Subject: Bench sealer for small packers

We supply shops and small kitchens that pack snacks, spices and spare parts in polythene bags. They close them with staples or a candle, and the bags leak. We want an impulse bag sealer that stands on the counter and is pressed by hand. We expect to sell 50,000 a year.

It must close bags up to 180 mm wide, with both layers together up to 0.2 mm thick, in a weld at least 1.5 mm wide. A busy user makes four seals a minute in thin film, or two in the thickest, for hours on end. The hand should need no more than 70 N for a seal, and the jaws must open by themselves, to at least 70 mm at the front.

Counters are crowded. In normal work it may take up 340 x 110 mm, not counting the loose cord, and it should weigh under 3 kg so that it can be put away. Rooms are dry and reach 30 °C.

The supply is 230 V, 50 Hz, through an earthed 6 A socket to IS 1293 (type D: two 5.1 mm pins 19.1 mm apart, and a 7.1 mm earth pin 22.2 mm from the line between them). It must draw nothing between seals and meet the general appliance safety rules of IEC 60335-1.

Parts that wear at the jaws must be changeable on the counter with a cross screwdriver, without opening the mains side. The jaws must stay open by themselves meanwhile.

We can pay about 1,200 rupees each, packed.

The maker is an ordinary small-appliance factory. It has a press shop, die casting, machining, plastics and rubber moulding, welding, painting, plating and electronics assembly, with the usual suppliers of profiles, springs, films, windings and standard parts.

## Design

## What the bag asks for

A 180 mm bag needs some room for crooked laying, so the heated length is 200 mm. The ribbon is 2 mm wide for a 1.5 mm weld.

I aim for about 0.5 N per mm of jaw, or 100 N. The hand may give 70 N, and I design for 60 N.

I expect thin film to need about 1 s of heat and the thickest up to 2.5 s. Four thin seals take 4 s in a minute and two thick ones 5 s, so 5 s is the thermal case.

## Choices that shape the machine

| Question | Chosen | Rejected, and why |
|---|---|---|
| Feeding the ribbon | 12 V from a safety transformer | Mains directly: 157 W at 230 V needs 230²/157 = 337 Ω, but this ribbon has 0.92 Ω. It would also be live where fingers go. |
| Pressing | Arm hinged at the rear | A straight-down press gives no leverage: 100 N at the jaw takes 100 N of hand. |
| Upper jaw | Bar that rocks on a cross screw | Bar fixed to the arm: 0.2 mm of film at its rear end, 27.5 mm from the pin, lifts the front end 0.2 x 249.5/27.5 = 1.8 mm. |
| Transformer | Long and narrow, under the ridge | Behind the body, its 120 mm makes the machine about 420 mm long. Beside it, its 60 mm makes it about 150 mm wide. |
| Body | One moulding with most seats and bosses | A folded steel box needs more separate brackets and more assembly. The price decides. |
| Timer | Capacitor, thyristor and relay | A microcontroller keeps better time but also needs a regulated supply and programming. The price decides. |

## Getting 100 N from the hand

The pad is 235.5 mm from the hinge pin and the bar's pivot 137 mm. The ratio is 1.72, so 60 N becomes 103 N. The pin holds the arm down with the difference, 43 N.

The arm is an ABS channel, 30 mm wide, 26 mm deep and 2.5 mm thick. At the pivot it bends with 60 x 98.5 = 5,900 N mm. With a section modulus of about 780 mm³ at the open edge, that is about 8 MPa in the plain channel. The walls are thicker round the cross holes. Fatigue at their edges, at 240 seals an hour, is still to be worked out.

The bar is an aluminium profile with a silicone strip in its groove. It rocks 3° each way, and two light springs keep it level. It turns on a 22 mm sleeve clamped by the cross screw, so tightening the screw doesn't lock it.

## Opening, and staying open

The arm rests at 27° and shuts at about 1°. A spring acting directly on it would have to follow it to 110° for a ribbon change. Instead the arm lies on a separate sprung lever on the same pin, which moves only 26°. Beyond that the arm swings free until its heel meets a stop past upright.

The return spring gives 0.45 N/mm and is 53 mm long when free. At rest it is 32.2 mm long: 9.4 N x 33.6 mm = 315 N mm, against an estimated 215 N mm from the arm's weight and 55 N mm from two spring washers that brake the arm in its hinge. Shut, it asks for about 2.4 N at the pad.

The lever also presses the microswitch, which breaks the live lead before the timer. The arm rests on a locked M3 screw in the lever, set so that the switch closes 2 mm before the jaws meet.

## Heat in, heat out

The ribbon takes 12²/0.92 = 157 W, or 13 A. Input is about 175 W. Five seconds in each minute average 157 x 5/60 = 13 W.

That heat must not stay in a plastic ridge. The ribbon lies on an earthed aluminium platform with insulating PTFE tape between. A plain bar as wide as the platform's 11.5 mm crest would show little surface. Wings down both shoulders bring this to about 72 mm, measured along the slopes. I estimate 0.26 W/K to the room: a rise of 50 K, so 80 °C in a 30 °C room. The housing should stay below 90 °C, which sets a ceiling of 6 s of heat a minute.

Four seals a minute at full dial put in 10 s, or 26 W, and would bring the platform to about 130 °C. The user can't be left to watch this, so a thermostat in the live lead, screwed to the platform, opens at 85 ± 3 °C. It closes again near 65 °C, after an estimated 3 minutes. Should timer and thermostat both fail, a thermal fuse of 121 °C, on a screw of its own, ends the heat.

The transformer runs for short pulses only. Its heating equals a steady 175 x √(5/60) = 51 VA, so I buy an impulse-rated one of 1.5 kg. One rated for continuous duty would use up much of the 3 kg.

Potentiometer and timing capacitor vary by 20% each. Full dial could so give anything from 2.5 x 0.8 x 0.8 = 1.6 s, too little for the thickest film, to 2.5 x 1.2 x 1.2 = 3.6 s. A trimmer on the timer board scales the pulse by 0.65 to 1.6; it is set to 2.5 s at full dial before the timer is built in.

The hot ribbon grows about 0.6 mm. A leaning bronze spring hooks its rear eyelet and keeps it taut.

## Pieces and how they are made

At 50,000 a year, moulds and dies pay for themselves.

| Pieces | Material | Process and what it asks |
|---|---|---|
| Housing | PC-ABS V0 | Injection moulding, slides for timer window and cord hole; 2.5 mm walls, 2.5° draft. Slanted panel screw holes are drilled. |
| Arm, hand pad, insert, knob; timer panel | ABS; ABS V0 | Injection moulding; cored from the hidden side |
| Hinge bracket | PA6-GF30 | Injection moulding, side pins for the pin holes |
| Feet | Rubber | Compression moulding; hollow stem |
| Platform, pressure bar | Aluminium 6063-T6 | Extrude, saw, drill; one section throughout |
| Pressure strip | Silicone | Extrude, cut |
| Switch lever, switch bracket | Steel DC01, 1.9 mm | Progressive die, zinc plate |
| Terminal spring | Phosphor bronze, 0.46 mm | Progressive die, nickel plate |
| Bottom cover; clamp plates | Galvanised steel; stainless 304 | Blank and pierce in one stroke |
| Cover cloth; trims, insulator | PTFE glass cloth; polycarbonate film | Cut flat from the roll |
| Hinge pin | Steel C10C | Cold head, roll the groove, plate |
| Terminal bushes | Brass | Turn and knurl |
| Coil springs | Spring steel | Coil, plate, bake |
| Timer board | FR4 | Etch and solder; of its components, only the potentiometer is drawn |

Bought: heating element, tape, transformer, thermostat, thermal fuse, microswitch, potentiometer, lamp, cord with plug, cord grip and sleeve, shrink sleeves, spacers, spring washers, lugs, receptacles and fasteners.

## Wear parts from above, mains from below

Two stainless plates with two cross screws each pinch the PTFE cloth over the ribbon. The ribbon has one screw at the front and a hook at the rear. The strip peels out of its groove. The platform lies in a closed recess, and its nuts are clinched in, so no loose nut can drop among the mains parts.

## Order of assembly

1. Platform with its nuts, thermostat, thermal fuse, terminals, tape and ribbon go on the housing, then trims, cloth and plates.
2. The lever goes down through its slot. The switch bracket comes from below, and the hinge bracket is screwed through the housing into it.
3. The finished arm goes on, then pin and clip.
4. Return spring, transformer and earth leads follow from below; the cord comes in through the side wall.
5. The timer, built on its panel and trimmed, closes the front; the cover with its feet closes the bottom.
6. The click screw is set, then insulation, pulse and a seal are tested.

## Check against the brief

- **Bag width:** met, 200 mm heated for 180 mm.
- **Film of 0.2 mm, weld of 1.5 mm:** to be tested; the ribbon is 2 mm wide and the trimmed pulse 0.5 to 2.5 s.
- **Four thin or two thick seals a minute:** to be tested; worked out at 80 °C on average, only 2 K below the thermostat's earliest opening. Each thick seal warms the 105 g platform by about 157 x 2.5/(105 x 0.9) = 4 K, so its peaks reach 82 °C and leave no margin but the thermostat's lag. The platform needs more cooling surface before release.
- **Hand force:** to be tested; 60 N is planned.
- **Opening:** to be tested. It is 112 mm at the front with the lever on its stop, but the spring's 315 N mm has only about 270 N mm of weight and friction to beat, a thin margin. It needs a stronger spring, with the damper named below. The jaw is a wedge, with only 12 mm at its rear end.
- **Footprint:** met, about 302 x 92 mm of 340 x 110 mm, over knob and cord sleeve.
- **Mass:** about 2.4 kg estimated; to be weighed.
- **Plug and supply:** met; pins 5.1 mm, 19.1 mm apart, earth pin 7.1 mm at 22.2 mm; 175/230 = 0.8 A of 6 A.
- **Nothing drawn between seals:** met; with the arm up, the switch cuts the live lead.
- **IEC 60335-1:** not met yet; insulating covers for the timer board and the switch tags come first, then the tests.
- **Wear parts, jaws staying open:** met with the bottom cover on: five cross screws free cloth and ribbon from above, and the arm rests at 110°, 20° past upright. Still missed is keeping a dropped screw off all mains parts, below.
- **Price:** not costed; parts, work and packing must be priced against 1,200 rupees. The one-piece body, simple timer and moulded arm serve it.

Weak spots, all still open:

- The thermostat sits on a spacer and lags behind the platform. A pulse begun near 88 °C can end at 92 °C, so it needs a lower setting once the platform runs cooler. A test with four seals a minute at full dial has to show that the housing stays below 90 °C.
- The timer is trimmed at full dial only. Lower marks can still give somewhat different pulses on different machines; the spread at 0.5 s has to be worked out.
- The clamp plates are screwed to the platform, where fingers lay the bag, and bare metal near 80 °C burns at a touch. They need a heat-insulating cover, and the platform further cooling surface for what this takes away on the shoulders.
- At a steady 157 W the platform needs about a minute to reach the thermal fuse's 121 °C, and the ribbon is much hotter by then. A test with the relay held shut and the thermostat bridged has to show that the fuse opens before anything burns or the PTFE gives off fumes; otherwise the timer needs a second, independent cut-off.
- The rear eyelet is hooked, not clamped; the contact's heating at 13 A has to be measured.
- The opening for the lever and the terminal spring leads into the mains compartment, so a small screw dropped there ends up inside. Shrink sleeves over the soldered joints, which aren't drawn, keep it off the transformer's mains tags. The need is still missed at the timer board and at the switch, where each receptacle leaves 3.5 mm of tag bare. Both need insulating covers before release, and their shape has still to be worked out: the board's must clear relay and fuse and pass the timer window, where the board has only 0.5 mm to spare at each side. The model has neither cover.
- An arm let go suddenly flies up to an estimated 42° before it drops back. The hinge needs a damper that brakes only fast movement.
- With the arm swung back, a backward push of about 10 N on the pad tips the machine; sideways, 2.4 x 9.81 x 35/310 = 2.7 N does. The feet must stand wider and further back, but even across the full 110 mm, 2.4 x 9.81 x 55/310 = 4.2 N tips it sideways, so a hand must steady the housing meanwhile. It should still pass the 10° tilt of IEC 60335-1: with the centre of mass an estimated 60 mm up, this shifts it by 60 x tan 10° = 11 mm, of 35 mm to the feet's edge.
- Lining up the hinge pin and fitting the return spring need a practised hand, and at this volume a jig each.

design.py (build123d, millimetres) builds the pieces and their assembly, and ends with product, the parts list, where each made piece names the folder of its shop programs. Its other words: bodies: what moves as one, the first standing still; joins: how the copies of a body hold; joints: a tree, each at 0 in the pose drawn; after: joints that move first; holds_by: the pair that keeps a setting, or hand, or load; flexible: thin and springy; stops: copies that meet at the end of a range; followers: pushed along until they touch; springs: their two ends; cables: drawn only; order: each copy with the way it comes from, and how far; show: about six seconds of the product at work; yearly: how many are made in a year; spec: the ratings, loads, sizes and flows of such a product; turn: leaves its place by turning. Part 1 of 3:

FILE: design.py
"""Hand impulse bag sealer, 200 mm seal, 230 V.

The arm presses a rocking bar with a silicone strip onto a nichrome ribbon under a PTFE cloth. It lies on a sprung lever, which closes a
microswitch just before the jaws meet; the timer then feeds the ribbon through the transformer for 0.5 to 2.5 s, and up to 5 s in each minute.
The ribbon lies on a winged, earthed aluminium platform, which gives its heat to the room through both shoulders.
A thermostat and a thermal fuse under the platform break the live lead when it gets too hot.
The lever lifts the arm again. Off the lever, the arm swings back past upright and stays there, for changing the ribbon or setting the click.
"""
from functools import cache
from math import asin, copysign, cos, degrees, radians, sin, sqrt, tan

from build123d import *


# Housing
LENGTH, WIDTH, CORNER_R, WALL, DRAFT = 282, 77, 10, 2.5, 2.5
RIM_Z, RIDGE_Z, SEAT_Z = 7, 84.5, 90
RIDGE_HALF, SLOPE, RIDGE_R, EDGE_R = 7, 30, 5, 4
RAMP_X, RAMP, RAMP_R, VALLEY_R = 249, 60, 6, 4
BEAD_OUT, BEAD_H = 1.5, 4.5
CORD_X, CORD_Z, CORD_HOLE = 252, 31, 9
FOOT_INSET, FOOT_D = 11.5, 19
FOOT_HOLE, FOOT_BARB, FOOT_HEAD = 9, 0.6, 3.5
FEET = [(x, side * (WIDTH / 2 - FOOT_INSET)) for x in (FOOT_INSET, LENGTH - FOOT_INSET) for side in (-1, 1)]
RIB, RIB_DRAFT, POST_D, BOSS_D = 1.5, 0.5, 7, 9
POST_X, POST_Y, TOWER_D, TOWER_BORE, TOWER_FLOOR_Z, POST_PILOT_L = (34, 220), 26, 8, 4.8, 20.5, 10
POSTS = [(x, side * POST_Y) for x in POST_X for side in (-1, 1)]
PILOT = {2.2: 1.7, 2.9: 2.3, 3.5: 2.8, 4.2: 3.3}  # holes for thread-forming screws

# Bottom cover
COVER_T, COVER_Z, REBATE, COVER_INSET, COVER_HOLE = 0.76, 7.5, 1, 1.5, 4.3
VENT_X, VENT_PITCH, VENT_COUNT, VENT_L, VENT_W = (55, 215), 7, 5, 30, 3
EARTH_AT = (240, 20)
POST_Z = COVER_Z + COVER_T

# Heater
VOLTS, WATTS = 230, 175
PLATE_X, PLATE_L, PLATE_W, PLATE_T, PLATE_R, PLATE_START = 127, 200, 21.5, 0.61, 3, 2
PLATE_SCREW_PITCH, PLATE_SCREW_S = 120, 13
PLATE_HOLE, CLINCH_HOLE, WELL_D, WELL_Z = 4.5, 5.4, 10.5, 71.5  # the plates' M4 clinch nuts, and the blind wells under them
CLOTH_X, CLOTH_S, CLOTH_R, TRIM_L, TRIM_DROP, TRIM_R = (14.5, 237), 7.5, 6, 204, 13.5, 10
TONGUE_X, TONGUE_S = 228.5, 1  # the cloth narrows to pass the lever
CLOTH_T, TRIM_T, TRIM_START, CLOTH_BEND, FLAP_X, FLAP_S = 0.15, 0.15, 8, 1, (30, 224), 20
PLATFORM_X, PLATFORM_L, PLATFORM_H, PLATFORM_PITCH, PLATFORM_THREAD = 125.5, 200, 9.5, 150, 6.3
KEEL_W, WING_T, WING_S, BED_GAP = 7, 2, 29, 0.2  # the wings lie flush in the shoulders, under plates and trims
BOND_AT, BOND_D, BOND_L = (212, 0), 6, 3  # the platform's earth lug is screwed to the keel on a spacer, metal to metal
GUARD_AT, GUARD_TAB, GUARD_REACH, GUARD_W, GUARD_H, GUARD_WIRE = ((59, 0), (99, 0)), 4, 12.5, 10, 4.2, 2.5  # thermostat and thermal fuse, screwed on in the same way
TAPE_W, TAPE_T, TAPE_OVER = 9.5, 0.18, 6
RIBBON_Z, RIBBON_W, RIBBON_T, EYELET_D, EYELET_HOLE = 85.4, 2, 0.12, 7, 3.2
FRONT_TERMINAL_X = 10.5
REAR_TERMINAL_X, REAR_TERMINAL_Z = 230, 67
BUSH_D, BUSH_L, BUSH_FLANGE_D, BUSH_FLANGE_T, BUSH_GRIP, BUSH_LEAD = 5, 12, 7.5, 0.9, 0.08, 0.3
LEAF_T, LEAF_W, LEAF_R, LEAF_TAIL, LEAF_KNEE, LEAF_LEAN, TANG_W, TANG_H = 0.46, 7, 1.5, 4, 5.5, 10, 2, 2.5
LUG_T, LUG_REACH, LUG_BARREL = 0.8, 13, 3.6
PLATFORM_Z = RIBBON_Z - TAPE_T
CLOTH_Z = RIBBON_Z + RIBBON_T
TROUGH_Z = PLATFORM_Z - PLATFORM_H
PLATFORM_SCREWS = [(PLATFORM_X + side * PLATFORM_PITCH / 2, 0) for side in (-1, 1)]
KEEL_HOLES = [*PLATFORM_SCREWS, BOND_AT, *GUARD_AT]
LEAF_Z = REAR_TERMINAL_Z - BUSH_FLANGE_T
LEAF_RISE = (RIBBON_Z - LEAF_Z) / cos(radians(LEAF_LEAN))
HOOK_X = REAR_TERMINAL_X + LEAF_KNEE + LEAF_RISE * sin(radians(LEAF_LEAN)) + LEAF_T / cos(radians(LEAF_LEAN))

# Hinge
PIN_X, PIN_Z, OPEN = 264.5, 101, 27
LIFTED, STOP_W, STOP_H, TAIL_WINDOW = 110, 18, 5, (-0.7, 8, 14.8)  # the arm swung back, the block that stops its heel, and the opening for its tail
PIN_D, PIN_HEAD_D, PIN_HEAD_H, PIN_HOLE = 4, 6, 1.2, 4.2
PIN_L, PIN_GRIP, PIN_CHAMFER, CLIP_GROOVE, CLIP_T = 55, 52.3, 0.4, 3.2, 0.6  # E-clip DIN 6799 3.2
EAR_IN, EAR_OUT, EAR_TOP, EAR_R, EAR_FRONT, EAR_REAR, BASE_T = 22, 26, 7, 10, -11.5, 13.5, 2.5
EAR_FRONT_LEAN, EAR_REAR_LEAN = 10, 38
HINGE_SCREWS, HINGE_HEAD_D, PEG_D = [(PIN_X - 2.5, side * 18) for side in (-1, 1)], 7.5, 7  # countersunk, through hollow pegs that locate the bracket

# Arm, from the hinge pin, as it lies when shut
ARM_NOSE, ARM_TAIL, ARM_W, ARM_LOW, ARM_TOP, ARM_DRAFT = -270, 9, 30, -8, 18, 1.5
ARM_KNEE, KNEE_R, ARM_TAIL_TOP, HEEL_X, HEEL_ANGLE, NOSE_R, TAIL_R, ARM_EDGE_R = -80, 200, 9, 1, 55, 10, 4.5, 3.5
HEEL = Plane(Pos(HEEL_X, 0, ARM_LOW) * Rot(0, -HEEL_ANGLE, 0))
HUB_R, HUB_Y, HUB_BLEND = 8, EAR_IN - 0.3, 2
DRAG_BORE, DRAG_D, DRAG_H, DRAG_CUP = 9.2, 12.8, 0.95, 0.6  # a wave washer in each hub brakes the arm when it is let go
PIVOT_X, PIVOT_Z, PIVOT_HEAD_D = -137, -2, 8
PIVOT_HOLE, PIVOT_PAD, NUT_SEAT_Y = 4.2, 1.25, 14.3
SPACER_D, SPACER_L, BAR_HOLE = 6, 22, 6.2  # the screw clamps this sleeve, and the bar rocks on it
ARM_SIDE = ARM_W / 2 - (PIVOT_Z - ARM_LOW) * tan(radians(ARM_DRAFT))

# Pressure bar, from its pivot
BAR_L, BAR_W, BAR_LOW = 222, 19, -13
BAR_TOP, BAR_FLOOR, BAR_WALL, LIP_GAP, STRIP_GRIP, STRIP_BARB, SQUEEZE = 5, -7, 1.5, 8, 0.2, 0.8, 0.2
STRIP_W, STRIP_T, STRIP_OVER = 17, 3.2, 1.5
BAR_SPRING_X, BAR_SPRING_D, BAR_SPRING_WIRE, BAR_SPRING_SEAT = 62, 13, 0.9, 13
STOP_RIB_X, STOP_RIB_GAP, GUIDE_RIB_X = 76, 4, (8, 40)
ROCK = degrees(asin(STOP_RIB_GAP / (STOP_RIB_X + RIB / 2)))
SHUT = degrees(asin((PIN_Z + PIVOT_Z + BAR_LOW - STRIP_T + SQUEEZE - CLOTH_Z - CLOTH_T) / PIVOT_X))  # the arm's slope when the bar lies flat

# Hand pad, from the top of the arm
PAD_X, PAD_STRAIGHT, PAD_R, PAD_RIM, PAD_TOP, STEM_R, STEM_TOP_R = -235.5, 42, 19.5, 12.5, 17, 11, 12.8
INSERT_R, INSERT_T, INSERT_CROWN = 11, 2, 0.8
PAD_WALL, PAD_FLOOR, PAD_SCREW_PITCH, PAD_PILOT_L = 2, 3, 28, 9.5
HOOK_PITCH, HOOK_W, HOOK_T, HOOK_Y, HOOK_BARB = 34, 6, 1.4, 5.5, 0.7

# Switch lever, from the hinge pin, as it lies when shut
STEEL_T, STEEL_R, LEVER_HALF = 1.9, 1, 11.8
LEVER_TOP, WEB_FRONT, WEB_REAR, EYE_R, EYE_HOLE = 5.2, -24.5, -12, 5, 4.1
CLICK_X, CLICK_Z = -21, 8.4  # the arm lies on the head of this screw, which sets the click 2 mm before the jaws meet
LEG_FRONT, LEG_REAR, LEG_TOP, LEG_LEAN = -18.5, -8.5, -10, 9.5
LEG_STOP, LEG_END, STRIKER_X, STRIKER_H, STRIKER_Y, SLOT_REAR = -44, -62, -13.5, 7.5, -3.5, 263.5
LEVER_SEAT, SEAT_HALF, NOSE_HALF, NOSE_L, NOSE_TIP = (-5.5, -40.5), 9, 7.3, 6, 4.5
LEVER_Y = -LEVER_HALF + STEEL_T / 2

# Return spring, switch and its bracket
SPRING_D, SPRING_WIRE, SPIGOT_H = 17, 1, 3
BRACKET_FRONT, BRACKET_REAR, BRACKET_HALF, BRACKET_WAIST, COLLAR_H = 257.5, 275.3, 24, 5, 1.7
SHELF_FRONT, SHELF_Y = 237, (-30, 18)
STUD_AT, STUD_D, STUD_L = (243, 7), 4, 10  # main earth terminal, an M4 clinch stud
SWITCH_L, SWITCH_H, SWITCH_T, SWITCH_HOLE_INSET, SWITCH_TAB, TAB_W, TAB_T = 27.8, 15.9, 10.3, 2.8, 10, 4.8, 0.5  # V-type microswitch
BUTTON_Y, BUTTON_OUT, BUTTON_FROM_END, INSULATOR_T, SWITCH_HOLE = -7, 2.8, 4.8, 0.5, 3.2
BUTTON_STROKE, BUTTON_SPARE = 2.4, 0.2  # the hinge's play takes 0.4 of this stroke, and the switch trips at 1.2
FLAG_GRIP, FLAG_OVER, FLAG_T, FLAG_DROP = 6.5, 5, 3.6, 12  # flag receptacles
STRIKE = (Pos(PIN_X, 0, PIN_Z) * Rot(0, SHUT, 0) * Pos(STRIKER_X, 0, LEG_END + STRIKER_H / 2)).position
SWITCH_X, SWITCH_Y, BUTTON_Z = STRIKE.X - BUTTON_STROKE + BUTTON_OUT, BUTTON_Y - BUTTON_FROM_END, STRIKE.Z
SWITCH_Z = BUTTON_Z - SWITCH_T / 2
SWITCH_HOLES = [(SWITCH_X + SWITCH_HOLE_INSET, SWITCH_Y + SWITCH_L - SWITCH_HOLE_INSET), (SWITCH_X + SWITCH_H - SWITCH_HOLE_INSET, SWITCH_Y + SWITCH_HOLE_INSET)]
SWITCH_TABS = [(SWITCH_X + SWITCH_H + 2.9, SWITCH_Y + SWITCH_L - 2), (SWITCH_X + SWITCH_T, SWITCH_Y + SWITCH_L + SWITCH_TAB)]  # tips of COM and NO
SHELF_Z = SWITCH_Z - INSULATOR_T - STEEL_T

# Transformer
CORE_X, CORE_Z, CORE_L, CORE_W, CORE_H, CORE_HOLE_INSET = 145, 30, 120, 60, 24, 6
COIL_L, COIL_W, COIL_H, TAG_L, TAG_Y = 84, 40, 50, 7, 8
CORE_HOLES = [(CORE_X + i * (CORE_L / 2 - CORE_HOLE_INSET), j * (CORE_W / 2 - CORE_HOLE_INSET)) for i in (-1, 1) for j in (-1, 1)]

# Timer, from the middle of the dial
DIAL_X, DIAL_Z, DIAL_TILT = -7.3, 42, 8
PANEL_HALF, PANEL_TOP, PANEL_LOW, PANEL_T, PANEL_R, APRON_LOW, APRON_T = 28.5, 38, -18.5, 2.2, 4, -29, 3
KNOB_D, KNOB_H, KNOB_GAP, KNOB_WALL, FLUTES = 23, 9, 0.5, 1.7, 24
LAMP_Y, BEZEL_D, BEZEL_H, LENS_D, LENS_H = 19.5, 8.5, 2.5, 6, 1.5
LAMP_D, LAMP_L, LAMP_BARB = 5, 13, 0.4
TICKS, TICK_R, TICK_L, DIAL_SWEEP = 8, 13.8, 2.6, 300
PANEL_SCREW_Y, PANEL_HEAD_D, PANEL_PILOT_L, WINDOW_HALF, WINDOW_Z = 23, 5.8, 11, 19.5, (26.5, 65)
POT_W, POT_DEPTH, POT_AXIS_H, POT_PINS, POT_BUSH_D, POT_BUSH_L = 9.5, 7, 6.5, 5, 7, 5  # 9 mm potentiometer
SHAFT_D, SHAFT_FLAT, SHAFT_L = 6, 4.5, 10  # 6 mm D shaft
KNOB_PLAY, CRUSH, CRUSH_R = 0.1, 0.12, 0.5  # three ribs in the knob are crushed by the shaft
BOARD_L, BOARD_W, BOARD_T, BOARD_GAP, BOARD_HOLE = 72, 38, 1.6, 1, 2.7
BOARD_HOLES = [(48, side * 16.2) for side in (-1, 1)]
RAIL_W, RAIL_H, RAIL_L = 5.6, 4.5, 53
MAINS_PADS, WIRE_HOLE = {"live": (68, 8.5), "primary": (68, -1), "return": (68, -9), "neutral": (68, -15)}, 1.5
BOARD_PADS = {**MAINS_PADS, "lamp+": (18.5, -1.5), "lamp-": (22.1, -1.5)}

# Cord and plug (type D, IS 1293 6 A)
CORD_D, SLEEVE_D, SLEEVE_L = 6.5, 11, 15
CLAMP_Y, CLAMP_L, CLAMP_W, CLAMP_BORE, CLAMP_PITCH, JACKET_END = -26, 22, 7, 5.5, 15, -12  # the cord grip, and where the cord's jacket ends
CLAMP_H, CLAMP_SCREWS = 2 * (SHELF_Z - CORD_Z), [(CORD_X + side * CLAMP_PITCH / 2, CLAMP_Y) for side in (-1, 1)]
PLUG_AT, PLUG_R, PLUG_CAP_R, PLUG_CAP, PLUG_BODY, PLUG_NECK, BOOT_L = (301.5, -160.5, 19.5), 8, 9.8, 12, 11, 23, 16
PLUG_PIN_D, PLUG_PIN_L, PLUG_PIN_PITCH, EARTH_PIN_D, EARTH_PIN_L, EARTH_PIN_OFFSET, PLUG_PIN_ROOT = 5.1, 15.9, 19.1, 7.1, 20.6, 22.2, 8

# Standard parts
WASHER_T, M3_HEAD_H, M3_NUT_H, M4_NUT_H = 0.5, 2, 2.4, 3.2

# Where the groups lie
UP = (Align.CENTER, Align.CENTER, Align.MIN)
DOWN = (Align.CENTER, Align.CENTER, Align.MAX)
FLIP, FACING_NEAR, FACING_FAR = Rot(180, 0, 0), Rot(90, 0, 0), Rot(-90, 0, 0)
ARM = Pos(PIN_X, 0, PIN_Z) * Rot(0, OPEN, 0)
PAD = ARM * Pos(PAD_X, 0, ARM_TOP)
SIDES = [Pos(PLATE_X, 0, 0) * Rot(0, 0, turn) for turn in (0, 180)]
SHOULDER = Pos(0, -RIDGE_HALF, RIDGE_Z) * Rot(SLOPE, 0, 0)
PLATE_SCREWS = [side * SHOULDER * Pos(i * PLATE_SCREW_PITCH / 2, -PLATE_SCREW_S, 0) for side in SIDES for i in (-1, 1)]
DIAL = Pos(DIAL_X, 0, DIAL_Z) * Rot(0, DIAL_TILT, 0) * Location(Plane((0, 0, 0), x_dir=(0, -1, 0), z_dir=(-1, 0, 0)))
PANEL_BOSSES = [DIAL * Pos(side * PANEL_SCREW_Y, 0, -PANEL_T) for side in (-1, 1)]
FRONT_WALL = Plane(DIAL.inverse() * Pos(0, 0, RIM_Z) * Rot(0, DRAFT - 90, 0))
BOARD = DIAL * Location(Plane((0, -POT_AXIS_H - BOARD_T, -PANEL_T - BOARD_GAP), x_dir=(0, 0, -1), z_dir=(0, 1, 0)))
CORD_ENTRY = Pos(CORD_X, -WIDTH / 2 + (CORD_Z - RIM_Z) * tan(radians(DRAFT)), CORD_Z) * Rot(90 - DRAFT, 0, 0)
PLUG = Location(Plane(PLUG_AT, x_dir=(0, 1, 0), z_dir=(1, 0, 0)))


def at(place, x=0, y=0, z=0):
    return (place * Pos(x, y, z)).position


def way(place, x=0, y=0, z=0):
    return at(place, x, y, z) - place.position


SPRING_TO = at(ARM, LEVER_SEAT[0], LEVER_Y, LEVER_SEAT[1])
SPRING_FROM = Vector(BRACKET_REAR - STEEL_T, LEVER_Y, SPRING_TO.Z)


def outline(corners):
    """A face through corners (x, y) or (x, y, radius)."""
    with BuildSketch() as face:
        Polygon(*[c[:2] for c in corners], align=None)
        for x, y, radius in (c for c in corners if len(c) == 3):
            fillet(face.vertices().sort_by_distance((x, y, 0))[0], radius)
    return face.sketch if face.face().normal_at().Z > 0 else Sketch([-face.face()])


def both_sides(half):
    return [*half, *[(-y, z) for y, z in reversed(half)]]


def bent(points, thickness, radius):
    """The section of a sheet whose inner face runs through the points, bending to the left."""
    with BuildSketch() as section:
        with BuildLine():
            FilletPolyline(*points, radius=radius)
            offset(amount=thickness, side=Side.RIGHT)
        make_face()
    return section.sketch


def leg_front(z):
    return LEG_FRONT + (z - LEG_TOP) * tan(radians(LEG_LEAN))


# ---------------------------------------------------------------- housing

@cache
def housing_form(inset):
    """The outer form of the housing, made smaller all round by inset."""
    ridge, seat = RIDGE_Z - inset, SEAT_Z - inset
    half, ramp = RIDGE_HALF - inset * tan(radians(SLOPE / 2)), RAMP_X + inset * tan(radians(RAMP / 2))
    eave = ridge - (WIDTH - half) * tan(radians(SLOPE))
    with BuildPart() as roof:
        with BuildSketch(Plane.YZ):
            add(outline([(-WIDTH, 0), (WIDTH, 0), (WIDTH, eave), (half, ridge, RIDGE_R - inset), (-half, ridge, RIDGE_R - inset), (-WIDTH, eave)]))
        extrude(amount=LENGTH)
        with BuildSketch(Plane.XZ):
            add(outline([(ramp - seat / tan(radians(RAMP)), 0), (LENGTH, 0), (LENGTH, seat), (ramp, seat, RAMP_R - inset)]))
        extrude(amount=WIDTH, both=True)
        valley = [e for e in roof.edges() if abs(e.center().X - ramp + (seat - e.center().Z) / tan(radians(RAMP))) < 0.01 and abs(e.center().Y) < WIDTH - 1 and eave < e.center().Z < ridge + 0.01]
        fillet(valley, VALLEY_R + inset)
    with BuildPart() as form:
        with BuildSketch(Plane.XY.offset(RIM_Z)), Locations((LENGTH / 2, 0)):
            RectangleRounded(LENGTH - 2 * inset, WIDTH - 2 * inset, CORNER_R - inset)
        extrude(amount=SEAT_Z, taper=DRAFT)
        add(roof.part, mode=Mode.INTERSECT)
        walls = [f for f in form.faces() if abs(f.normal_at().Z - sin(radians(DRAFT))) < 0.01]
        tops = [e for f in form.faces() if f not in walls and f.center().Z > RIM_Z + 1 for e in f.edges()]
        fillet([e for f in walls for e in f.edges() if e in tops], EDGE_R - inset)
    return form.part


@cache
def lever_slot():
    """The opening for the lever's leg and the terminal spring. Its slanted front end stops the lever; the hinge bracket covers its rear end."""
    low, high = (at(ARM, leg_front(z), 0, z) for z in (LEG_STOP, 0))
    outer, inner = LEVER_Y - 2.4, LEVER_Y + 2.4
    with BuildPart() as slot:
        with BuildSketch(Plane.XY.offset(low.Z)):
            add(outline([(low.X, outer), (SLOT_REAR, outer, 1), (SLOT_REAR, inner, 1), (STRIKE.X + 2, inner), (STRIKE.X + 2, STRIKER_Y + 1, 1), (HOOK_X + 4, STRIKER_Y + 1),
                         (HOOK_X + 4, LEAF_W - 2, 1), (HOOK_X - 4, LEAF_W - 2, 1), (HOOK_X - 4, inner), (low.X, inner)]))
        extrude(amount=SEAT_Z + 1 - low.Z, taper=1)
        split(bisect_by=Plane(low, z_dir=(high - low).cross(Vector(0, -1, 0))))
    return slot.part


def under_shoulder(y, depth):
    """The point (y, z) that lies so deep under the shoulder's face."""
    return y, RIDGE_Z - (y - RIDGE_HALF) * tan(radians(SLOPE)) - depth / cos(radians(SLOPE))


WING_Y = -at(SHOULDER, y=-WING_S).Y

@cache
def platform_bed(grow):
    """The recess for the platform's keel, wings and nuts, made larger all round by grow."""
    keel, depth, low = KEEL_W / 2 + BED_GAP + grow, WING_T + BED_GAP + grow, under_shoulder(WIDTH / 2, 2 * WALL)[1]
    with BuildPart() as bed:
        with BuildSketch(Plane.YZ):
            add(outline(both_sides([(keel, TROUGH_Z - grow), under_shoulder(keel + 0.15, depth), under_shoulder(WIDTH / 2, depth), (WIDTH / 2, SEAT_Z)])))
        extrude(amount=LENGTH)
        with BuildSketch(Plane.XY.offset(low)), Locations((PLATFORM_X, 0)):
            Rectangle(PLATFORM_L + 2 * (BED_GAP + grow), 2 * (WING_Y + BED_GAP + grow))
        extrude(amount=SEAT_Z - low, taper=-1, mode=Mode.INTERSECT)
        with BuildSketch(Plane.XY.offset(WELL_Z - grow)), Locations([tuple(at(screw, z=-WING_T - 1))[:2] for screw in PLATE_SCREWS]):
            Circle(WELL_D / 2 + grow)
        extrude(amount=RIDGE_Z - WELL_Z, taper=-1)
    return bed.part


def tower_bores():
    """The cover's towers are cored from above, under the platform's wings."""
    with BuildPart() as bores:
        with BuildSketch(Plane.XY.offset(TOWER_FLOOR_Z)), Locations(POSTS):
            Circle(TOWER_BORE / 2)
        extrude(amount=RIDGE_Z, taper=-1)
    return bores.part

@cache
def moulded_housing():
    with BuildPart() as inside:
        with BuildSketch(Plane.XY.offset(POST_Z)), Locations(POSTS):  # towers for the cover's screws
            Circle(TOWER_D / 2)
        extrude(amount=RIDGE_Z, taper=-1)
        with BuildSketch(Plane.XY.offset(POST_Z)), Locations([(x, (y + copysign(WIDTH / 2, y)) / 2) for x, y in POSTS]):
            Rectangle(RIB, WIDTH / 2 - POST_Y)
        extrude(amount=RIDGE_Z, taper=-RIB_DRAFT)
        with BuildSketch(Plane.XY.offset(CORE_Z + CORE_H)), Locations(CORE_HOLES):  # the transformer hangs from these
            Circle(BOSS_D / 2 - 0.3)
        extrude(amount=CORE_H, taper=-RIB_DRAFT)
        add(platform_bed(WALL))
        with BuildSketch(Plane.XY.offset(RIBBON_Z - BUSH_L + 0.3)), Locations((FRONT_TERMINAL_X, 0)):  # bosses of the two terminals
            Circle(BOSS_D / 2)
            Rectangle(FRONT_TERMINAL_X, 4, align=(Align.MAX, Align.CENTER))
        extrude(amount=BUSH_L, taper=-1)
        with BuildSketch(Plane.XY.offset(REAR_TERMINAL_Z)), Locations((REAR_TERMINAL_X, 0)):
            Circle(BOSS_D / 2)
        extrude(amount=RIDGE_Z - REAR_TERMINAL_Z, taper=-1)
        with BuildSketch(Plane.XY.offset(TROUGH_Z - WALL)), Locations((PLATE_X + PLATE_L / 2 - 2, LEVER_Y)):  # backs the lever's stop
            Rectangle(14, 2.4)
        extrude(amount=PLATFORM_H, taper=-1)
        add(housing_form(WALL / 2), mode=Mode.INTERSECT)
    with BuildPart() as bead:
        with BuildSketch(Plane.XY.offset(RIM_Z)), Locations((LENGTH / 2, 0)):
            RectangleRounded(LENGTH + 2 * BEAD_OUT, WIDTH + 2 * BEAD_OUT, CORNER_R + BEAD_OUT)
        extrude(amount=BEAD_H)
        fillet(bead.edges().group_by(Axis.Z)[-1], BEAD_H / 2)
        fillet(bead.edges().group_by(Axis.Z)[0], BEAD_OUT)
    with BuildPart() as housing:
        with BuildSketch(Plane.YZ.offset(DIAL_X)), Locations((0, at(DIAL, z=-PANEL_T - 3).Z)), GridLocations(2 * PANEL_SCREW_Y, 0, 2, 1):  # bosses for the panel
            Circle(2.9)
        extrude(amount=WALL - DIAL_X + 1, taper=-1)
        split(bisect_by=Plane(DIAL).offset(-PANEL_T), keep=Keep.BOTTOM)
        add(housing_form(0))
        add(bead.part)
        add(housing_form(WALL), mode=Mode.SUBTRACT)
        with BuildSketch(Plane.XY.offset(RIM_Z)), Locations((LENGTH / 2, 0)):  # rebate for the cover
            RectangleRounded(LENGTH - 2 * REBATE, WIDTH - 2 * REBATE, CORNER_R - REBATE)
        extrude(amount=POST_Z - RIM_Z, mode=Mode.SUBTRACT)
        add(inside.part)
        add(platform_bed(0), mode=Mode.SUBTRACT)
        with BuildSketch(Plane.YZ), Locations((0, sum(WINDOW_Z) / 2)):  # timer window
            RectangleRounded(2 * WINDOW_HALF, WINDOW_Z[1] - WINDOW_Z[0], 1)
        extrude(amount=3 * WALL, taper=1, mode=Mode.SUBTRACT)
        add(lever_slot(), mode=Mode.SUBTRACT)
        add(tower_bores(), mode=Mode.SUBTRACT)
        for centres, z, diameter, depth in ((CORE_HOLES, CORE_Z + CORE_H, PILOT[4.2] + 0.1, 15), ([(REAR_TERMINAL_X, 0)], REAR_TERMINAL_Z, BUSH_D - 0.3, BUSH_L + 2.5)):
            with BuildSketch(Plane.XY.offset(z)), Locations(centres):
                Circle(diameter / 2)
            extrude(amount=depth, taper=RIB_DRAFT, mode=Mode.SUBTRACT)
        holes = [(Pos(x, y, POST_Z), PILOT[3.5], POST_PILOT_L) for x, y in POSTS]
        holes += [(Pos(x, y, TROUGH_Z - WALL), diameter, WALL) for (x, y), diameter in zip(KEEL_HOLES, (3.8, 3.8, *[BOND_D + 0.8] * 3))]
        holes += [(Pos(x, y, SEAT_Z - WALL), PEG_D + 0.2, WALL) for x, y in HINGE_SCREWS]
        holes += [(Pos(FRONT_TERMINAL_X, 0, RIDGE_Z - BUSH_L), BUSH_D - BUSH_GRIP, BUSH_L), (Pos(REAR_TERMINAL_X, 0, REAR_TERMINAL_Z), BUSH_D - BUSH_GRIP, BUSH_L - BUSH_FLANGE_T + 0.2)]
        holes += [(CORD_ENTRY * Pos(0, 0, -2 * WALL), CORD_HOLE, 3 * WALL)]
        for place, diameter, depth in holes:
            with Locations(place):
                Cylinder(diameter / 2, depth, align=UP, mode=Mode.SUBTRACT)
    return housing.part


def make_housing():
    with BuildPart() as housing:
        add(moulded_housing())
        with Locations(PANEL_BOSSES):
            Cylinder(PILOT[2.9] / 2, PANEL_PILOT_L, align=DOWN, mode=Mode.SUBTRACT)
    return housing.part


def vents():
    return [(x + (k - (VENT_COUNT - 1) / 2) * VENT_PITCH, 0) for x in VENT_X for k in range(VENT_COUNT)]


def make_bottom_cover():
    with BuildPart() as cover:
        with BuildSketch():
            with Locations((LENGTH / 2, 0)):
                RectangleRounded(LENGTH - 2 * COVER_INSET, WIDTH - 2 * COVER_INSET, CORNER_R - COVER_INSET)
            with Locations(vents()):
                SlotOverall(VENT_L, VENT_W, rotation=90, mode=Mode.SUBTRACT)
            with Locations(*POSTS, EARTH_AT):
                Circle(COVER_HOLE / 2, mode=Mode.SUBTRACT)
            with Locations(FEET):
                Circle(FOOT_HOLE / 2, mode=Mode.SUBTRACT)
        extrude(amount=COVER_T)
    return cover.part


def make_foot():
    stem = FOOT_HOLE / 2
    with BuildPart() as foot:
        with BuildSketch(Plane.XZ):  # hollow, with a barbed stem that is pushed through the cover
            add(outline([(stem + 0.5, 0), (FOOT_D / 2 - 0.5, 0, 1.5), (FOOT_D / 2, COVER_Z), (stem, COVER_Z), (stem, POST_Z), (stem + FOOT_BARB, POST_Z), (stem + FOOT_BARB, POST_Z + 0.6),
                         (stem - 1, POST_Z + FOOT_HEAD), (0, POST_Z + FOOT_HEAD), (0, POST_Z + 1), (stem - 2.2, POST_Z + 1), (stem - 2, COVER_Z - 3), (stem, COVER_Z - 4)]))
        revolve(axis=Axis.Z)
    return foot.part


# ---------------------------------------------------------------- heater

def platform_section():
    crest = RIDGE_HALF - (PLATFORM_Z - RIDGE_Z) / tan(radians(SLOPE))
    return both_sides([(KEEL_W / 2, TROUGH_Z), under_shoulder(KEEL_W / 2, WING_T), under_shoulder(WING_Y, WING_T), under_shoulder(WING_Y, 0), (crest, PLATFORM_Z)])


def make_platform():
    with BuildPart() as platform:
        with BuildSketch(Plane.YZ.offset(PLATFORM_X)):
            add(outline(platform_section()))
        extrude(amount=PLATFORM_L / 2, both=True)
        with Locations([(x, y, TROUGH_Z) for x, y in KEEL_HOLES]):
            Cylinder(3 / 2, PLATFORM_THREAD, align=UP, mode=Mode.SUBTRACT)  # M3
            Cylinder(2.5 / 2, PLATFORM_THREAD + 1, align=UP, mode=Mode.SUBTRACT)
        with Locations(PLATE_SCREWS):
            Hole(CLINCH_HOLE / 2, 2 * WING_T)
    return platform.part


def make_lower_tape():  # PTFE on glass cloth
    with BuildPart() as tape:
        Box(PLATFORM_L + 2 * TAPE_OVER, TAPE_W, TAPE_T, align=UP)
    return tape.part


def make_heating_element():
    rear = HOOK_X - sqrt(EYELET_HOLE**2 - TANG_W**2) / 2
    with BuildPart() as element:
        with BuildSketch():
            with Locations((PLATFORM_X, 0)):
                Rectangle(PLATFORM_L, RIBBON_W)
            for eye, end in ((FRONT_TERMINAL_X, PLATFORM_X - PLATFORM_L / 2), (rear, PLATFORM_X + PLATFORM_L / 2)):
                with Locations(((eye + end) / 2, 0)):  # wide ends that stay cool
                    Rectangle(abs(eye - end), 2 * RIBBON_W)
                with Locations((eye, 0)):
                    Circle(EYELET_D / 2)
                    Circle(EYELET_HOLE / 2, mode=Mode.SUBTRACT)
        extrude(amount=RIBBON_T)
    return element.part


def make_terminal_bush():
    with BuildPart() as bush:
        Cylinder(BUSH_FLANGE_D / 2, BUSH_FLANGE_T, align=DOWN)
        Cylinder(BUSH_D / 2, BUSH_L, align=DOWN)
        chamfer(bush.edges().group_by(Axis.Z)[0], BUSH_LEAD)
        Hole(3 / 2)  # M3
    return bush.part


def make_terminal_spring():  # as it sits, pulled forward by the ribbon
    leg = Plane(Pos(LEAF_KNEE, 0, LEAF_T) * Rot(0, LEAF_LEAN, 0))
    tip = leg.from_local_coords((0, 0, LEAF_RISE + TANG_H))
    with BuildPart() as leaf:
        with BuildSketch(Plane.XZ):
            add(bent([(-LEAF_TAIL, LEAF_T), (LEAF_KNEE, LEAF_T), (tip.X, tip.Z)], LEAF_T, LEAF_R))
        extrude(amount=LEAF_W / 2, both=True)
        with BuildSketch(leg.offset(LEAF_RISE)), GridLocations(0, LEAF_W + TANG_W, 1, 2):
            Rectangle(LEAF_W, LEAF_W)
        extrude(amount=TANG_H, mode=Mode.SUBTRACT)
        Cylinder(EYELET_HOLE / 2, LEAF_T, align=UP, mode=Mode.SUBTRACT)
    return leaf.part


def cloth_line():
    """The cloth's underside from edge to edge, as (y, z)."""
    edge = at(SHOULDER, y=-FLAP_S, z=TRIM_T)
    crest = -edge.Y - (CLOTH_Z - edge.Z) / tan(radians(SLOPE))
    return both_sides([(-edge.Y, edge.Z), (crest, CLOTH_Z)])


def make_cover_cloth():
    (front, rear), (first, last) = CLOTH_X, FLAP_X
    with BuildSketch() as scrap:  # beside the flaps that lie under the plates, and their slots for the screws
        add(outline([(front, 0), (front, -CLOTH_S, CLOTH_R), (first, -CLOTH_S), (first, -FLAP_S), (0, -FLAP_S), (0, 0)]))
        add(outline([(last, -CLOTH_S), (TONGUE_X, -CLOTH_S), (TONGUE_X, -TONGUE_S), (rear, -TONGUE_S), (rear, -FLAP_S), (last, -FLAP_S)]))
        with Locations((PLATE_X, -FLAP_S)), GridLocations(PLATE_SCREW_PITCH, 0, 2, 1):
            SlotCenterToCenter(2 * (FLAP_S - PLATE_SCREW_S), PLATE_HOLE, rotation=90)
    with BuildPart() as cloth:
        with BuildSketch(Plane.YZ.offset(front)):
            add(bent(cloth_line(), CLOTH_T, CLOTH_BEND))
        extrude(amount=rear - front)
        extrude(SHOULDER * scrap.sketch, amount=1, both=True, mode=Mode.SUBTRACT)
        split(bisect_by=Plane.XZ)
        mirror(about=Plane.XZ)
    return cloth.part


def trim_line():
    """The trim's upper edge, the shoulder's corner and the trim's lower edge, as (y, z)."""
    top = at(SHOULDER, y=-TRIM_START)
    lean, slope = tan(radians(DRAFT)), tan(radians(SLOPE))
    z = (RIDGE_Z - (WIDTH / 2 + RIM_Z * lean - RIDGE_HALF) * slope) / (1 - lean * slope)
    y = -WIDTH / 2 + (z - RIM_Z) * lean
    return [(top.Y, top.Z), (y, z), (y - TRIM_DROP * lean, z - TRIM_DROP)]


def make_trim():
    with BuildPart() as trim:
        with BuildSketch(Plane.YZ):
            add(bent(trim_line(), TRIM_T, EDGE_R))
        extrude(amount=TRIM_L / 2, both=True)
        fillet(trim.edges().filter_by(lambda e: abs(e.length - TRIM_T) < 0.01).sort_by(Axis.Z)[:2], TRIM_R)
        with Locations(SHOULDER * Pos(0, -PLATE_SCREW_S)), GridLocations(PLATE_SCREW_PITCH, 0, 2, 1):
            Cylinder(PLATE_HOLE / 2, 1, mode=Mode.SUBTRACT)
    return trim.part


def make_clamp_plate():
    with BuildPart() as plate:
        with BuildSketch():
            with Locations((0, PLATE_SCREW_S - PLATE_START - PLATE_W / 2)):
                RectangleRounded(PLATE_L, PLATE_W, PLATE_R)
            with GridLocations(PLATE_SCREW_PITCH, 0, 2, 1):
                Circle(PLATE_HOLE / 2, mode=Mode.SUBTRACT)
        extrude(amount=PLATE_T)
    return plate.part


# ---------------------------------------------------------------- hinge and arm

def make_hinge_bracket():
    low, (front, rear, half) = SEAT_Z - PIN_Z, TAIL_WINDOW
    with BuildPart() as stop:
        with BuildSketch(Plane.XY.offset(low)):
            Rectangle(2 * STOP_H, STOP_W)
        extrude(amount=STOP_H, taper=2)
        split(bisect_by=Plane(Rot(0, LIFTED, 0) * HEEL.location), keep=Keep.BOTTOM)
    with BuildPart() as bracket:
        with BuildSketch(Plane.XZ):
            with BuildLine():
                crown = CenterArc((0, EAR_TOP - EAR_R), EAR_R, EAR_REAR_LEAN, 180 - EAR_REAR_LEAN - EAR_FRONT_LEAN)
                Polyline(crown @ 1, (EAR_FRONT, low), (EAR_REAR, low), (EAR_REAR - 0.1, low + BASE_T), crown @ 0)
            make_face()
        extrude(amount=EAR_OUT, both=True)
        with BuildSketch(Plane.YZ):
            lean = (EAR_TOP - low) * tan(radians(1))
            add(outline([(-EAR_OUT, low), (EAR_OUT, low), (EAR_OUT - lean, EAR_TOP + 1), (EAR_IN + lean, EAR_TOP + 1), (EAR_IN, low + BASE_T, 0.5),
                         (-EAR_IN, low + BASE_T, 0.5), (-EAR_IN - lean, EAR_TOP + 1), (lean - EAR_OUT, EAR_TOP + 1)]))
        extrude(amount=2 * EAR_REAR, both=True, mode=Mode.INTERSECT)
        with BuildSketch(Plane.XZ):  # stiffening rib
            add(outline([(EAR_REAR - 3.1, low + BASE_T), (EAR_REAR - 0.6, low + BASE_T), (EAR_REAR - 1.6, low + BASE_T + 3), (EAR_REAR - 3, low + BASE_T + 3)]))
        extrude(amount=EAR_IN + 1, both=True)
        fillet([e for f in bracket.faces().sort_by(Axis.Y)[::len(bracket.faces()) - 1] for e in f.edges() if e.center().Z > low + BASE_T], 0.8)
        with Locations((EAR_FRONT, LEVER_Y, low)):  # room for the lever
            Box(2 * (LEG_REAR + 1.5 - EAR_FRONT), 5.5, 4 * BASE_T, mode=Mode.SUBTRACT)
        with BuildSketch(Plane.XY.offset(low)), Locations(((front + rear) / 2, 0)):
            RectangleRounded(rear - front, 2 * half, 3.5)
        extrude(amount=BASE_T, taper=-1, mode=Mode.SUBTRACT)
        add(stop.part)
        with Locations([(x - PIN_X, y, low + BASE_T) for x, y in HINGE_SCREWS]):
            Cylinder(PEG_D / 2, BASE_T + WALL - 0.2, align=DOWN)
            CounterSinkHole(4.3 / 2, HINGE_HEAD_D / 2, counter_sink_angle=90)
        with Locations(Plane.XZ):
            Hole(PIN_HOLE / 2)
    return bracket.part


def make_hinge_pin():
    with BuildPart() as pin:
        Cylinder(PIN_HEAD_D / 2, PIN_HEAD_H, align=UP)
        fillet(pin.edges().sort_by(Axis.Z)[-1], 0.6)
        Cylinder(PIN_D / 2, PIN_L, align=DOWN)
        chamfer(pin.edges().sort_by(Axis.Z)[0], PIN_CHAMFER)
        with BuildSketch(Plane.XY.offset(-PIN_GRIP)):
            Circle(PIN_D)
            Circle(CLIP_GROOVE / 2, mode=Mode.SUBTRACT)
        extrude(amount=-CLIP_T - 0.05, mode=Mode.SUBTRACT)
    return pin.part


@cache
def arm_form(inset):
    """The outer form of the arm, made smaller by inset on all sides but the open one."""
    nose, tail, half, top = ARM_NOSE + inset, ARM_TAIL - inset, ARM_W / 2 - inset, ARM_TOP - inset
    with BuildPart() as form:
        with BuildSketch(Plane.XY.offset(ARM_LOW)):
            add(outline([(nose, -half, NOSE_R - inset), (tail, -half, TAIL_R - inset), (tail, half, TAIL_R - inset), (nose, half, NOSE_R - inset)]))
        extrude(amount=ARM_TOP - ARM_LOW + 1, taper=ARM_DRAFT)
        with BuildSketch(Plane.XZ):
            add(outline([(ARM_NOSE, ARM_LOW), (ARM_TAIL, ARM_LOW), (ARM_TAIL, ARM_TAIL_TOP - inset), (ARM_KNEE, top, KNEE_R - inset), (ARM_NOSE, top)]))
        extrude(amount=ARM_W, both=True, mode=Mode.INTERSECT)
        tops = [e for f in form.faces() if f.normal_at().Z > 0.9 for e in f.edges()]
        fillet([e for e in tops if tops.count(e) == 1], ARM_EDGE_R - inset)
    return form.part

@cache
def make_arm():
    with BuildPart() as inside:  # ribs and bosses
        with BuildSketch(Plane.XY.offset(ARM_LOW + 1)), Locations([(PIVOT_X + i * x, 0) for i in (-1, 1) for x in (*GUIDE_RIB_X, STOP_RIB_X)]):
            Rectangle(RIB - 0.3, ARM_W)
        extrude(amount=ARM_TOP - ARM_LOW, taper=-RIB_DRAFT)
        with BuildSketch(Plane.XY.offset(PIVOT_Z + BAR_TOP + STOP_RIB_GAP)):
            Rectangle(-2 * ARM_NOSE, BAR_W + 0.5)
        extrude(amount=2 * ARM_LOW - BAR_TOP, taper=-RIB_DRAFT, mode=Mode.SUBTRACT)
        with BuildSketch(Plane.XY.offset(ARM_LOW)), Locations((PIVOT_X, 0)), GridLocations(0, ARM_W, 1, 2):
            Rectangle(9, 2 * (WALL + PIVOT_PAD))
        extrude(amount=ARM_TOP - ARM_LOW, taper=-ARM_DRAFT)
        with BuildSketch(Plane.XY.offset(PIVOT_Z + BAR_SPRING_SEAT)), Locations((PIVOT_X, 0)), GridLocations(2 * BAR_SPRING_X, 0, 2, 1):
            Circle(BAR_SPRING_D / 2)
        extrude(amount=BAR_SPRING_SEAT, taper=-1)
        with Locations((PIVOT_X, 0, PIVOT_Z + BAR_SPRING_SEAT)), GridLocations(2 * BAR_SPRING_X, 0, 2, 1):
            Cone(BAR_SPRING_D / 2 - BAR_SPRING_WIRE - 0.3, BAR_SPRING_D / 2 - BAR_SPRING_WIRE - 0.15, 5, align=DOWN)
        with Locations((PIVOT_X, 0, ARM_TOP - WALL - 1)), GridLocations(2 * BAR_SPRING_X, 0, 2, 1):
            Cone(4, 3.8, BAR_SPRING_SEAT, align=DOWN, mode=Mode.SUBTRACT)
        with BuildSketch(Plane.XY.offset(ARM_TOP - PAD_PILOT_L - 2)), Locations((PAD_X, 0)), GridLocations(PAD_SCREW_PITCH, 0, 2, 1):
            Circle(POST_D / 2)
        extrude(amount=11, taper=-1)
        with BuildSketch(Plane.XY.offset(CLICK_Z)), Locations((CLICK_X, 0)):  # this rib lies on the lever's screw
            Rectangle(RIB, ARM_W)
        extrude(amount=ARM_TOP - CLICK_Z, taper=-1)
        add(arm_form(WALL / 2), mode=Mode.INTERSECT)
    with BuildPart() as hubs:
        with BuildSketch(Plane.XZ.offset(ARM_W / 2 - WALL)):
            Circle(HUB_R + 0.2)
        extrude(amount=HUB_Y - ARM_W / 2 + WALL, taper=2)
        mirror(about=Plane.XZ)
    with BuildPart() as arm:
        add(arm_form(0))
        extrude(arm.faces().sort_by(Axis.Z)[0], amount=HUB_R, taper=-ARM_DRAFT)  # the hubs' blends run out at the lower edge
        add(hubs.part)
        fillet(arm.edges(Select.NEW), HUB_BLEND)
        split(bisect_by=Plane.XY.offset(ARM_LOW))
        add(arm_form(WALL), mode=Mode.SUBTRACT)
        split(bisect_by=HEEL)
        add(inside.part)
        add(hubs.part)
        for outer, depth in ((DRAG_D / 2 + 0.15, DRAG_CUP), (DRAG_BORE / 2 + 0.5, HUB_Y - ARM_W / 2 - 1)):  # the washers' cups, and coring
            with BuildSketch(*[Plane(facing).offset(HUB_Y) for facing in (FACING_NEAR, FACING_FAR)]):
                Circle(outer)
                Circle(PIN_HOLE / 2 + 1.5, mode=Mode.SUBTRACT)
            extrude(amount=-depth, taper=RIB_DRAFT, mode=Mode.SUBTRACT)
        with Locations(Pos(PIVOT_X, NUT_SEAT_Y, PIVOT_Z) * FACING_FAR):  # seat of the nut
            Cylinder(5, WALL, align=UP, mode=Mode.SUBTRACT)
        with Locations(Plane.XZ):
            Hole(PIN_HOLE / 2)
        with Locations(Plane.XZ.offset(ARM_SIDE)), Locations((PIVOT_X, PIVOT_Z)):
            CounterSinkHole(PIVOT_HOLE / 2, PIVOT_HEAD_D / 2 + 0.1, counter_sink_angle=90)
            Cylinder(PIVOT_HEAD_D / 2 + 0.1, 1, align=UP, mode=Mode.SUBTRACT)
        with Locations((PAD_X, 0, ARM_TOP)), GridLocations(PAD_SCREW_PITCH, 0, 2, 1):
            Cylinder(PILOT[3.5] / 2, PAD_PILOT_L, align=DOWN, mode=Mode.SUBTRACT)
    return arm.part


def oval(section):
    """The solid with this half section (radius, z) round the pad's straight middle and round ends."""
    with BuildPart() as solid:
        extrude(Plane.YZ * section, amount=PAD_STRAIGHT / 2, both=True)
        revolve(Plane.YZ.offset(-PAD_STRAIGHT / 2) * section, Axis((-PAD_STRAIGHT / 2, 0, 0), (0, 0, 1)), 180)
        add(solid.part.rotate(Axis.Z, 180))
    return solid.part


def make_hand_pad():
    ledge, floor, bore = PAD_TOP - INSERT_T, PAD_FLOOR + PAD_WALL, STEM_R - PAD_WALL
    with BuildSketch() as section:
        with BuildLine():
            crown = RadiusArc((INSERT_R + 0.15, PAD_TOP), (PAD_R - 0.3, PAD_RIM + 1.5), 18)
            Polyline(crown @ 1, (PAD_R, PAD_RIM), (PAD_R - 1.5, PAD_RIM), (STEM_TOP_R, PAD_RIM + 1.2), (STEM_R, 0), (bore, 0), (bore - 0.1, PAD_FLOOR),
                     (0, PAD_FLOOR), (0, floor), (bore + 0.3, floor), (INSERT_R - 1, ledge), (INSERT_R + 0.1, ledge), crown @ 0)
        make_face()
        fillet(section.vertices().sort_by_distance(crown @ 1)[0], 1)
    with BuildPart() as pad:
        add(oval(section.sketch))
        with GridLocations(PAD_SCREW_PITCH, 0, 2, 1):
            Cone(3.7, 3.8, PAD_FLOOR, align=UP)
            Cylinder(3.9 / 2, floor, align=UP, mode=Mode.SUBTRACT)
        with Locations((0, 0, PAD_FLOOR)), GridLocations(HOOK_PITCH, 2 * HOOK_Y + HOOK_T - 0.8, 2, 2):  # windows for the insert's hooks
            Box(HOOK_W + 0.6, HOOK_T + 1, PAD_WALL, align=UP, mode=Mode.SUBTRACT)
    return pad.part


def make_pad_insert():
    ledge, back, barb = PAD_TOP - INSERT_T, HOOK_Y + HOOK_T, HOOK_Y + HOOK_T + 0.1 + HOOK_BARB
    with BuildSketch() as section:
        with BuildLine():
            crown = TangentArc((0, PAD_TOP + INSERT_CROWN), (INSERT_R - 0.1, PAD_TOP), tangent=(1, 0))
            Polyline(crown @ 1, (INSERT_R, ledge), (0, ledge), crown @ 0)
        make_face()
    with BuildPart() as insert:
        with BuildSketch(Plane.YZ):  # snap hooks; the slope at the root of each catch takes up the play
            add(outline([(HOOK_Y - 0.1, ledge), (HOOK_Y + 0.1, 0.4), (back - 0.3, 0.4), (barb, PAD_FLOOR - 0.5), (barb, PAD_FLOOR - 0.15),
                         (back + 0.25, PAD_FLOOR - 0.15), (back, PAD_FLOOR + 0.1), (back, ledge)]))
            mirror(about=Plane.YZ)
        extrude(amount=HOOK_PITCH, both=True)
        with BuildSketch(Plane.XY.offset(ledge)), GridLocations(HOOK_PITCH, 0, 2, 1):
            Rectangle(HOOK_W, 2 * INSERT_R)
        extrude(amount=-ledge, taper=1, mode=Mode.INTERSECT)
        add(oval(section.sketch))
    return insert.part


def bar_section():
    wall, inner = BAR_WALL, BAR_W / 2 - BAR_WALL
    return both_sides([(inner, BAR_FLOOR - wall), (inner, BAR_LOW + wall), (LIP_GAP / 2, BAR_LOW + wall), (LIP_GAP / 2, BAR_LOW), (BAR_W / 2, BAR_LOW), (BAR_W / 2, BAR_TOP), (inner, BAR_TOP), (inner, BAR_FLOOR)])


def strip_section():
    """The strip's foot is an arrow head that is thumbed in between the bar's lips and peeled out again."""
    neck, lips = (LIP_GAP + STRIP_GRIP) / 2, BAR_LOW + BAR_WALL
    return both_sides([(STRIP_W / 2, BAR_LOW - STRIP_T), (STRIP_W / 2, BAR_LOW), (neck, BAR_LOW), (neck, lips), (LIP_GAP / 2 + STRIP_BARB, lips), (LIP_GAP / 2 + STRIP_BARB, lips + 0.5),
                       (LIP_GAP / 2 - STRIP_BARB, BAR_FLOOR - BAR_WALL)])


def make_pressure_bar():
    with BuildPart() as bar:
        with BuildSketch(Plane.YZ):
            add(outline(bar_section()))
        extrude(amount=BAR_L / 2, both=True)
        with Locations(Plane.XZ):
            Hole(BAR_HOLE / 2)
    return bar.part


def make_pressure_strip():
    with BuildPart() as strip:
        with BuildSketch(Plane.YZ.offset(-STRIP_OVER)):  # set forward, clear of the ribbon's hook
            add(outline(strip_section()))
        extrude(amount=BAR_L / 2, both=True)
    return strip.part


def coil(outer, wire, length):
    """A plain tube: the room that a coil spring takes, or a washer or sleeve."""
    with BuildPart() as spring:
        Cylinder(outer / 2, length, align=UP)
        Hole(outer / 2 - wire)
    return spring.part


def make_bar_spring():
    return coil(BAR_SPRING_D, BAR_SPRING_WIRE, BAR_SPRING_SEAT - BAR_FLOOR)


def make_return_spring():
    return coil(SPRING_D, SPRING_WIRE, SPRING_FROM.X - SPRING_TO.X)


# ---------------------------------------------------------------- lever and switch

CHEEK_TOP, STRIKER_ROOT = LEVER_TOP - STEEL_T - STEEL_R, STRIKER_X - STEEL_T - STEEL_R


def cheek_corners():
    return [(WEB_REAR, CHEEK_TOP), (WEB_REAR, CHEEK_TOP - 1), (WEB_REAR + 3, CHEEK_TOP - 1, 1), (-EYE_R / 2, EYE_R, EYE_R - 0.5), (EYE_R, EYE_R, EYE_R - 0.5), (EYE_R, -EYE_R, EYE_R - 0.5),
            (WEB_FRONT, -EYE_R, 2), (WEB_FRONT, CHEEK_TOP)]


def leg_corners():
    """The near cheek with its leg, from the bend of the web round to it again. The spring stands on two shoulders, with a nose between them."""
    cheek, facing = cheek_corners(), Pos(*LEVER_SEAT) * Rot(0, 0, OPEN)
    steps = [(0, SEAT_HALF), (0, NOSE_HALF), (NOSE_L / 3, NOSE_HALF), (NOSE_L, NOSE_TIP, 2), (NOSE_L, -NOSE_TIP, 2), (NOSE_L / 3, -NOSE_HALF), (0, -NOSE_HALF), (0, -SEAT_HALF)]
    seat = [(*tuple(at(facing, a, b))[:2], *r) for a, b, *r in steps]
    down = [(LEG_REAR + 0.5, -EYE_R, 1), *seat, (STRIKER_ROOT - 2, seat[-1][1] - 2, 1), (STRIKER_ROOT - 2, LEG_END + STRIKER_H, 1), (STRIKER_ROOT, LEG_END + STRIKER_H)]
    return [*cheek[:-2], *down, (STRIKER_ROOT, LEG_END), (leg_front(LEG_END), LEG_END, 3), (leg_front(-EYE_R), -EYE_R, 1), *cheek[-2:]]


def make_switch_lever():
    inner = LEVER_HALF - STEEL_T
    with BuildPart() as lever:
        with BuildSketch(Plane.YZ.offset(WEB_FRONT)):
            add(bent([(inner, 0), (inner, LEVER_TOP - STEEL_T), (-inner, LEVER_TOP - STEEL_T), (-inner, 0)], STEEL_T, STEEL_R))
        extrude(amount=WEB_REAR - WEB_FRONT)
        split(bisect_by=Plane.XY.offset(CHEEK_TOP))
        with Locations((CLICK_X, 0, LEVER_TOP)):
            Hole(3 / 2)  # M3
        for offset_y, corners in ((inner, leg_corners()), (-LEVER_HALF, cheek_corners())):
            with BuildSketch(Plane.XZ.offset(offset_y)):
                add(outline(corners))
                Circle(EYE_HOLE / 2, mode=Mode.SUBTRACT)
            extrude(amount=STEEL_T)
        with BuildSketch(Plane.XY.offset(LEG_END)):  # the flange that strikes the switch
            add(bent([(STRIKER_ROOT - 1, -inner), (STRIKER_X - STEEL_T, -inner), (STRIKER_X - STEEL_T, STRIKER_Y)], STEEL_T, STEEL_R))
        extrude(amount=STRIKER_H)
    return lever.part


FLANGE_Z, SPIGOT_BORE = SEAT_Z - WALL - STEEL_T, 2 * NOSE_HALF - STEEL_T
BEND_X, BEND_Z = SPRING_FROM.X - STEEL_R, (FLANGE_Z - STEEL_R, SHELF_Z + STEEL_T + STEEL_R)


def back_corners():
    """The bracket's upright plate between its two bends, as (y, z); it narrows beside the switch's tags."""
    top, low = BEND_Z
    return [(BRACKET_HALF, top), (BRACKET_HALF, SPRING_TO.Z, 5), (BRACKET_WAIST, SWITCH_Z + SWITCH_T + 4, 5), (BRACKET_WAIST, low), (-BRACKET_HALF, low), (-BRACKET_HALF, top)]


def shelf_corners():
    """The shelf for switch, cord grip and earth stud, from its bend round to it again."""
    (near, far), grip, switch = SHELF_Y, CORD_X + CLAMP_L / 2 + 1, SWITCH_HOLES[0][0] + 5
    return [(BEND_X, BRACKET_WAIST), (switch + 4, BRACKET_WAIST, 2), (switch, far, 2), (SHELF_FRONT, far, 3), (SHELF_FRONT, near, 3), (grip, near, 2), (grip + 3, -BRACKET_HALF, 2), (BEND_X, -BRACKET_HALF)]
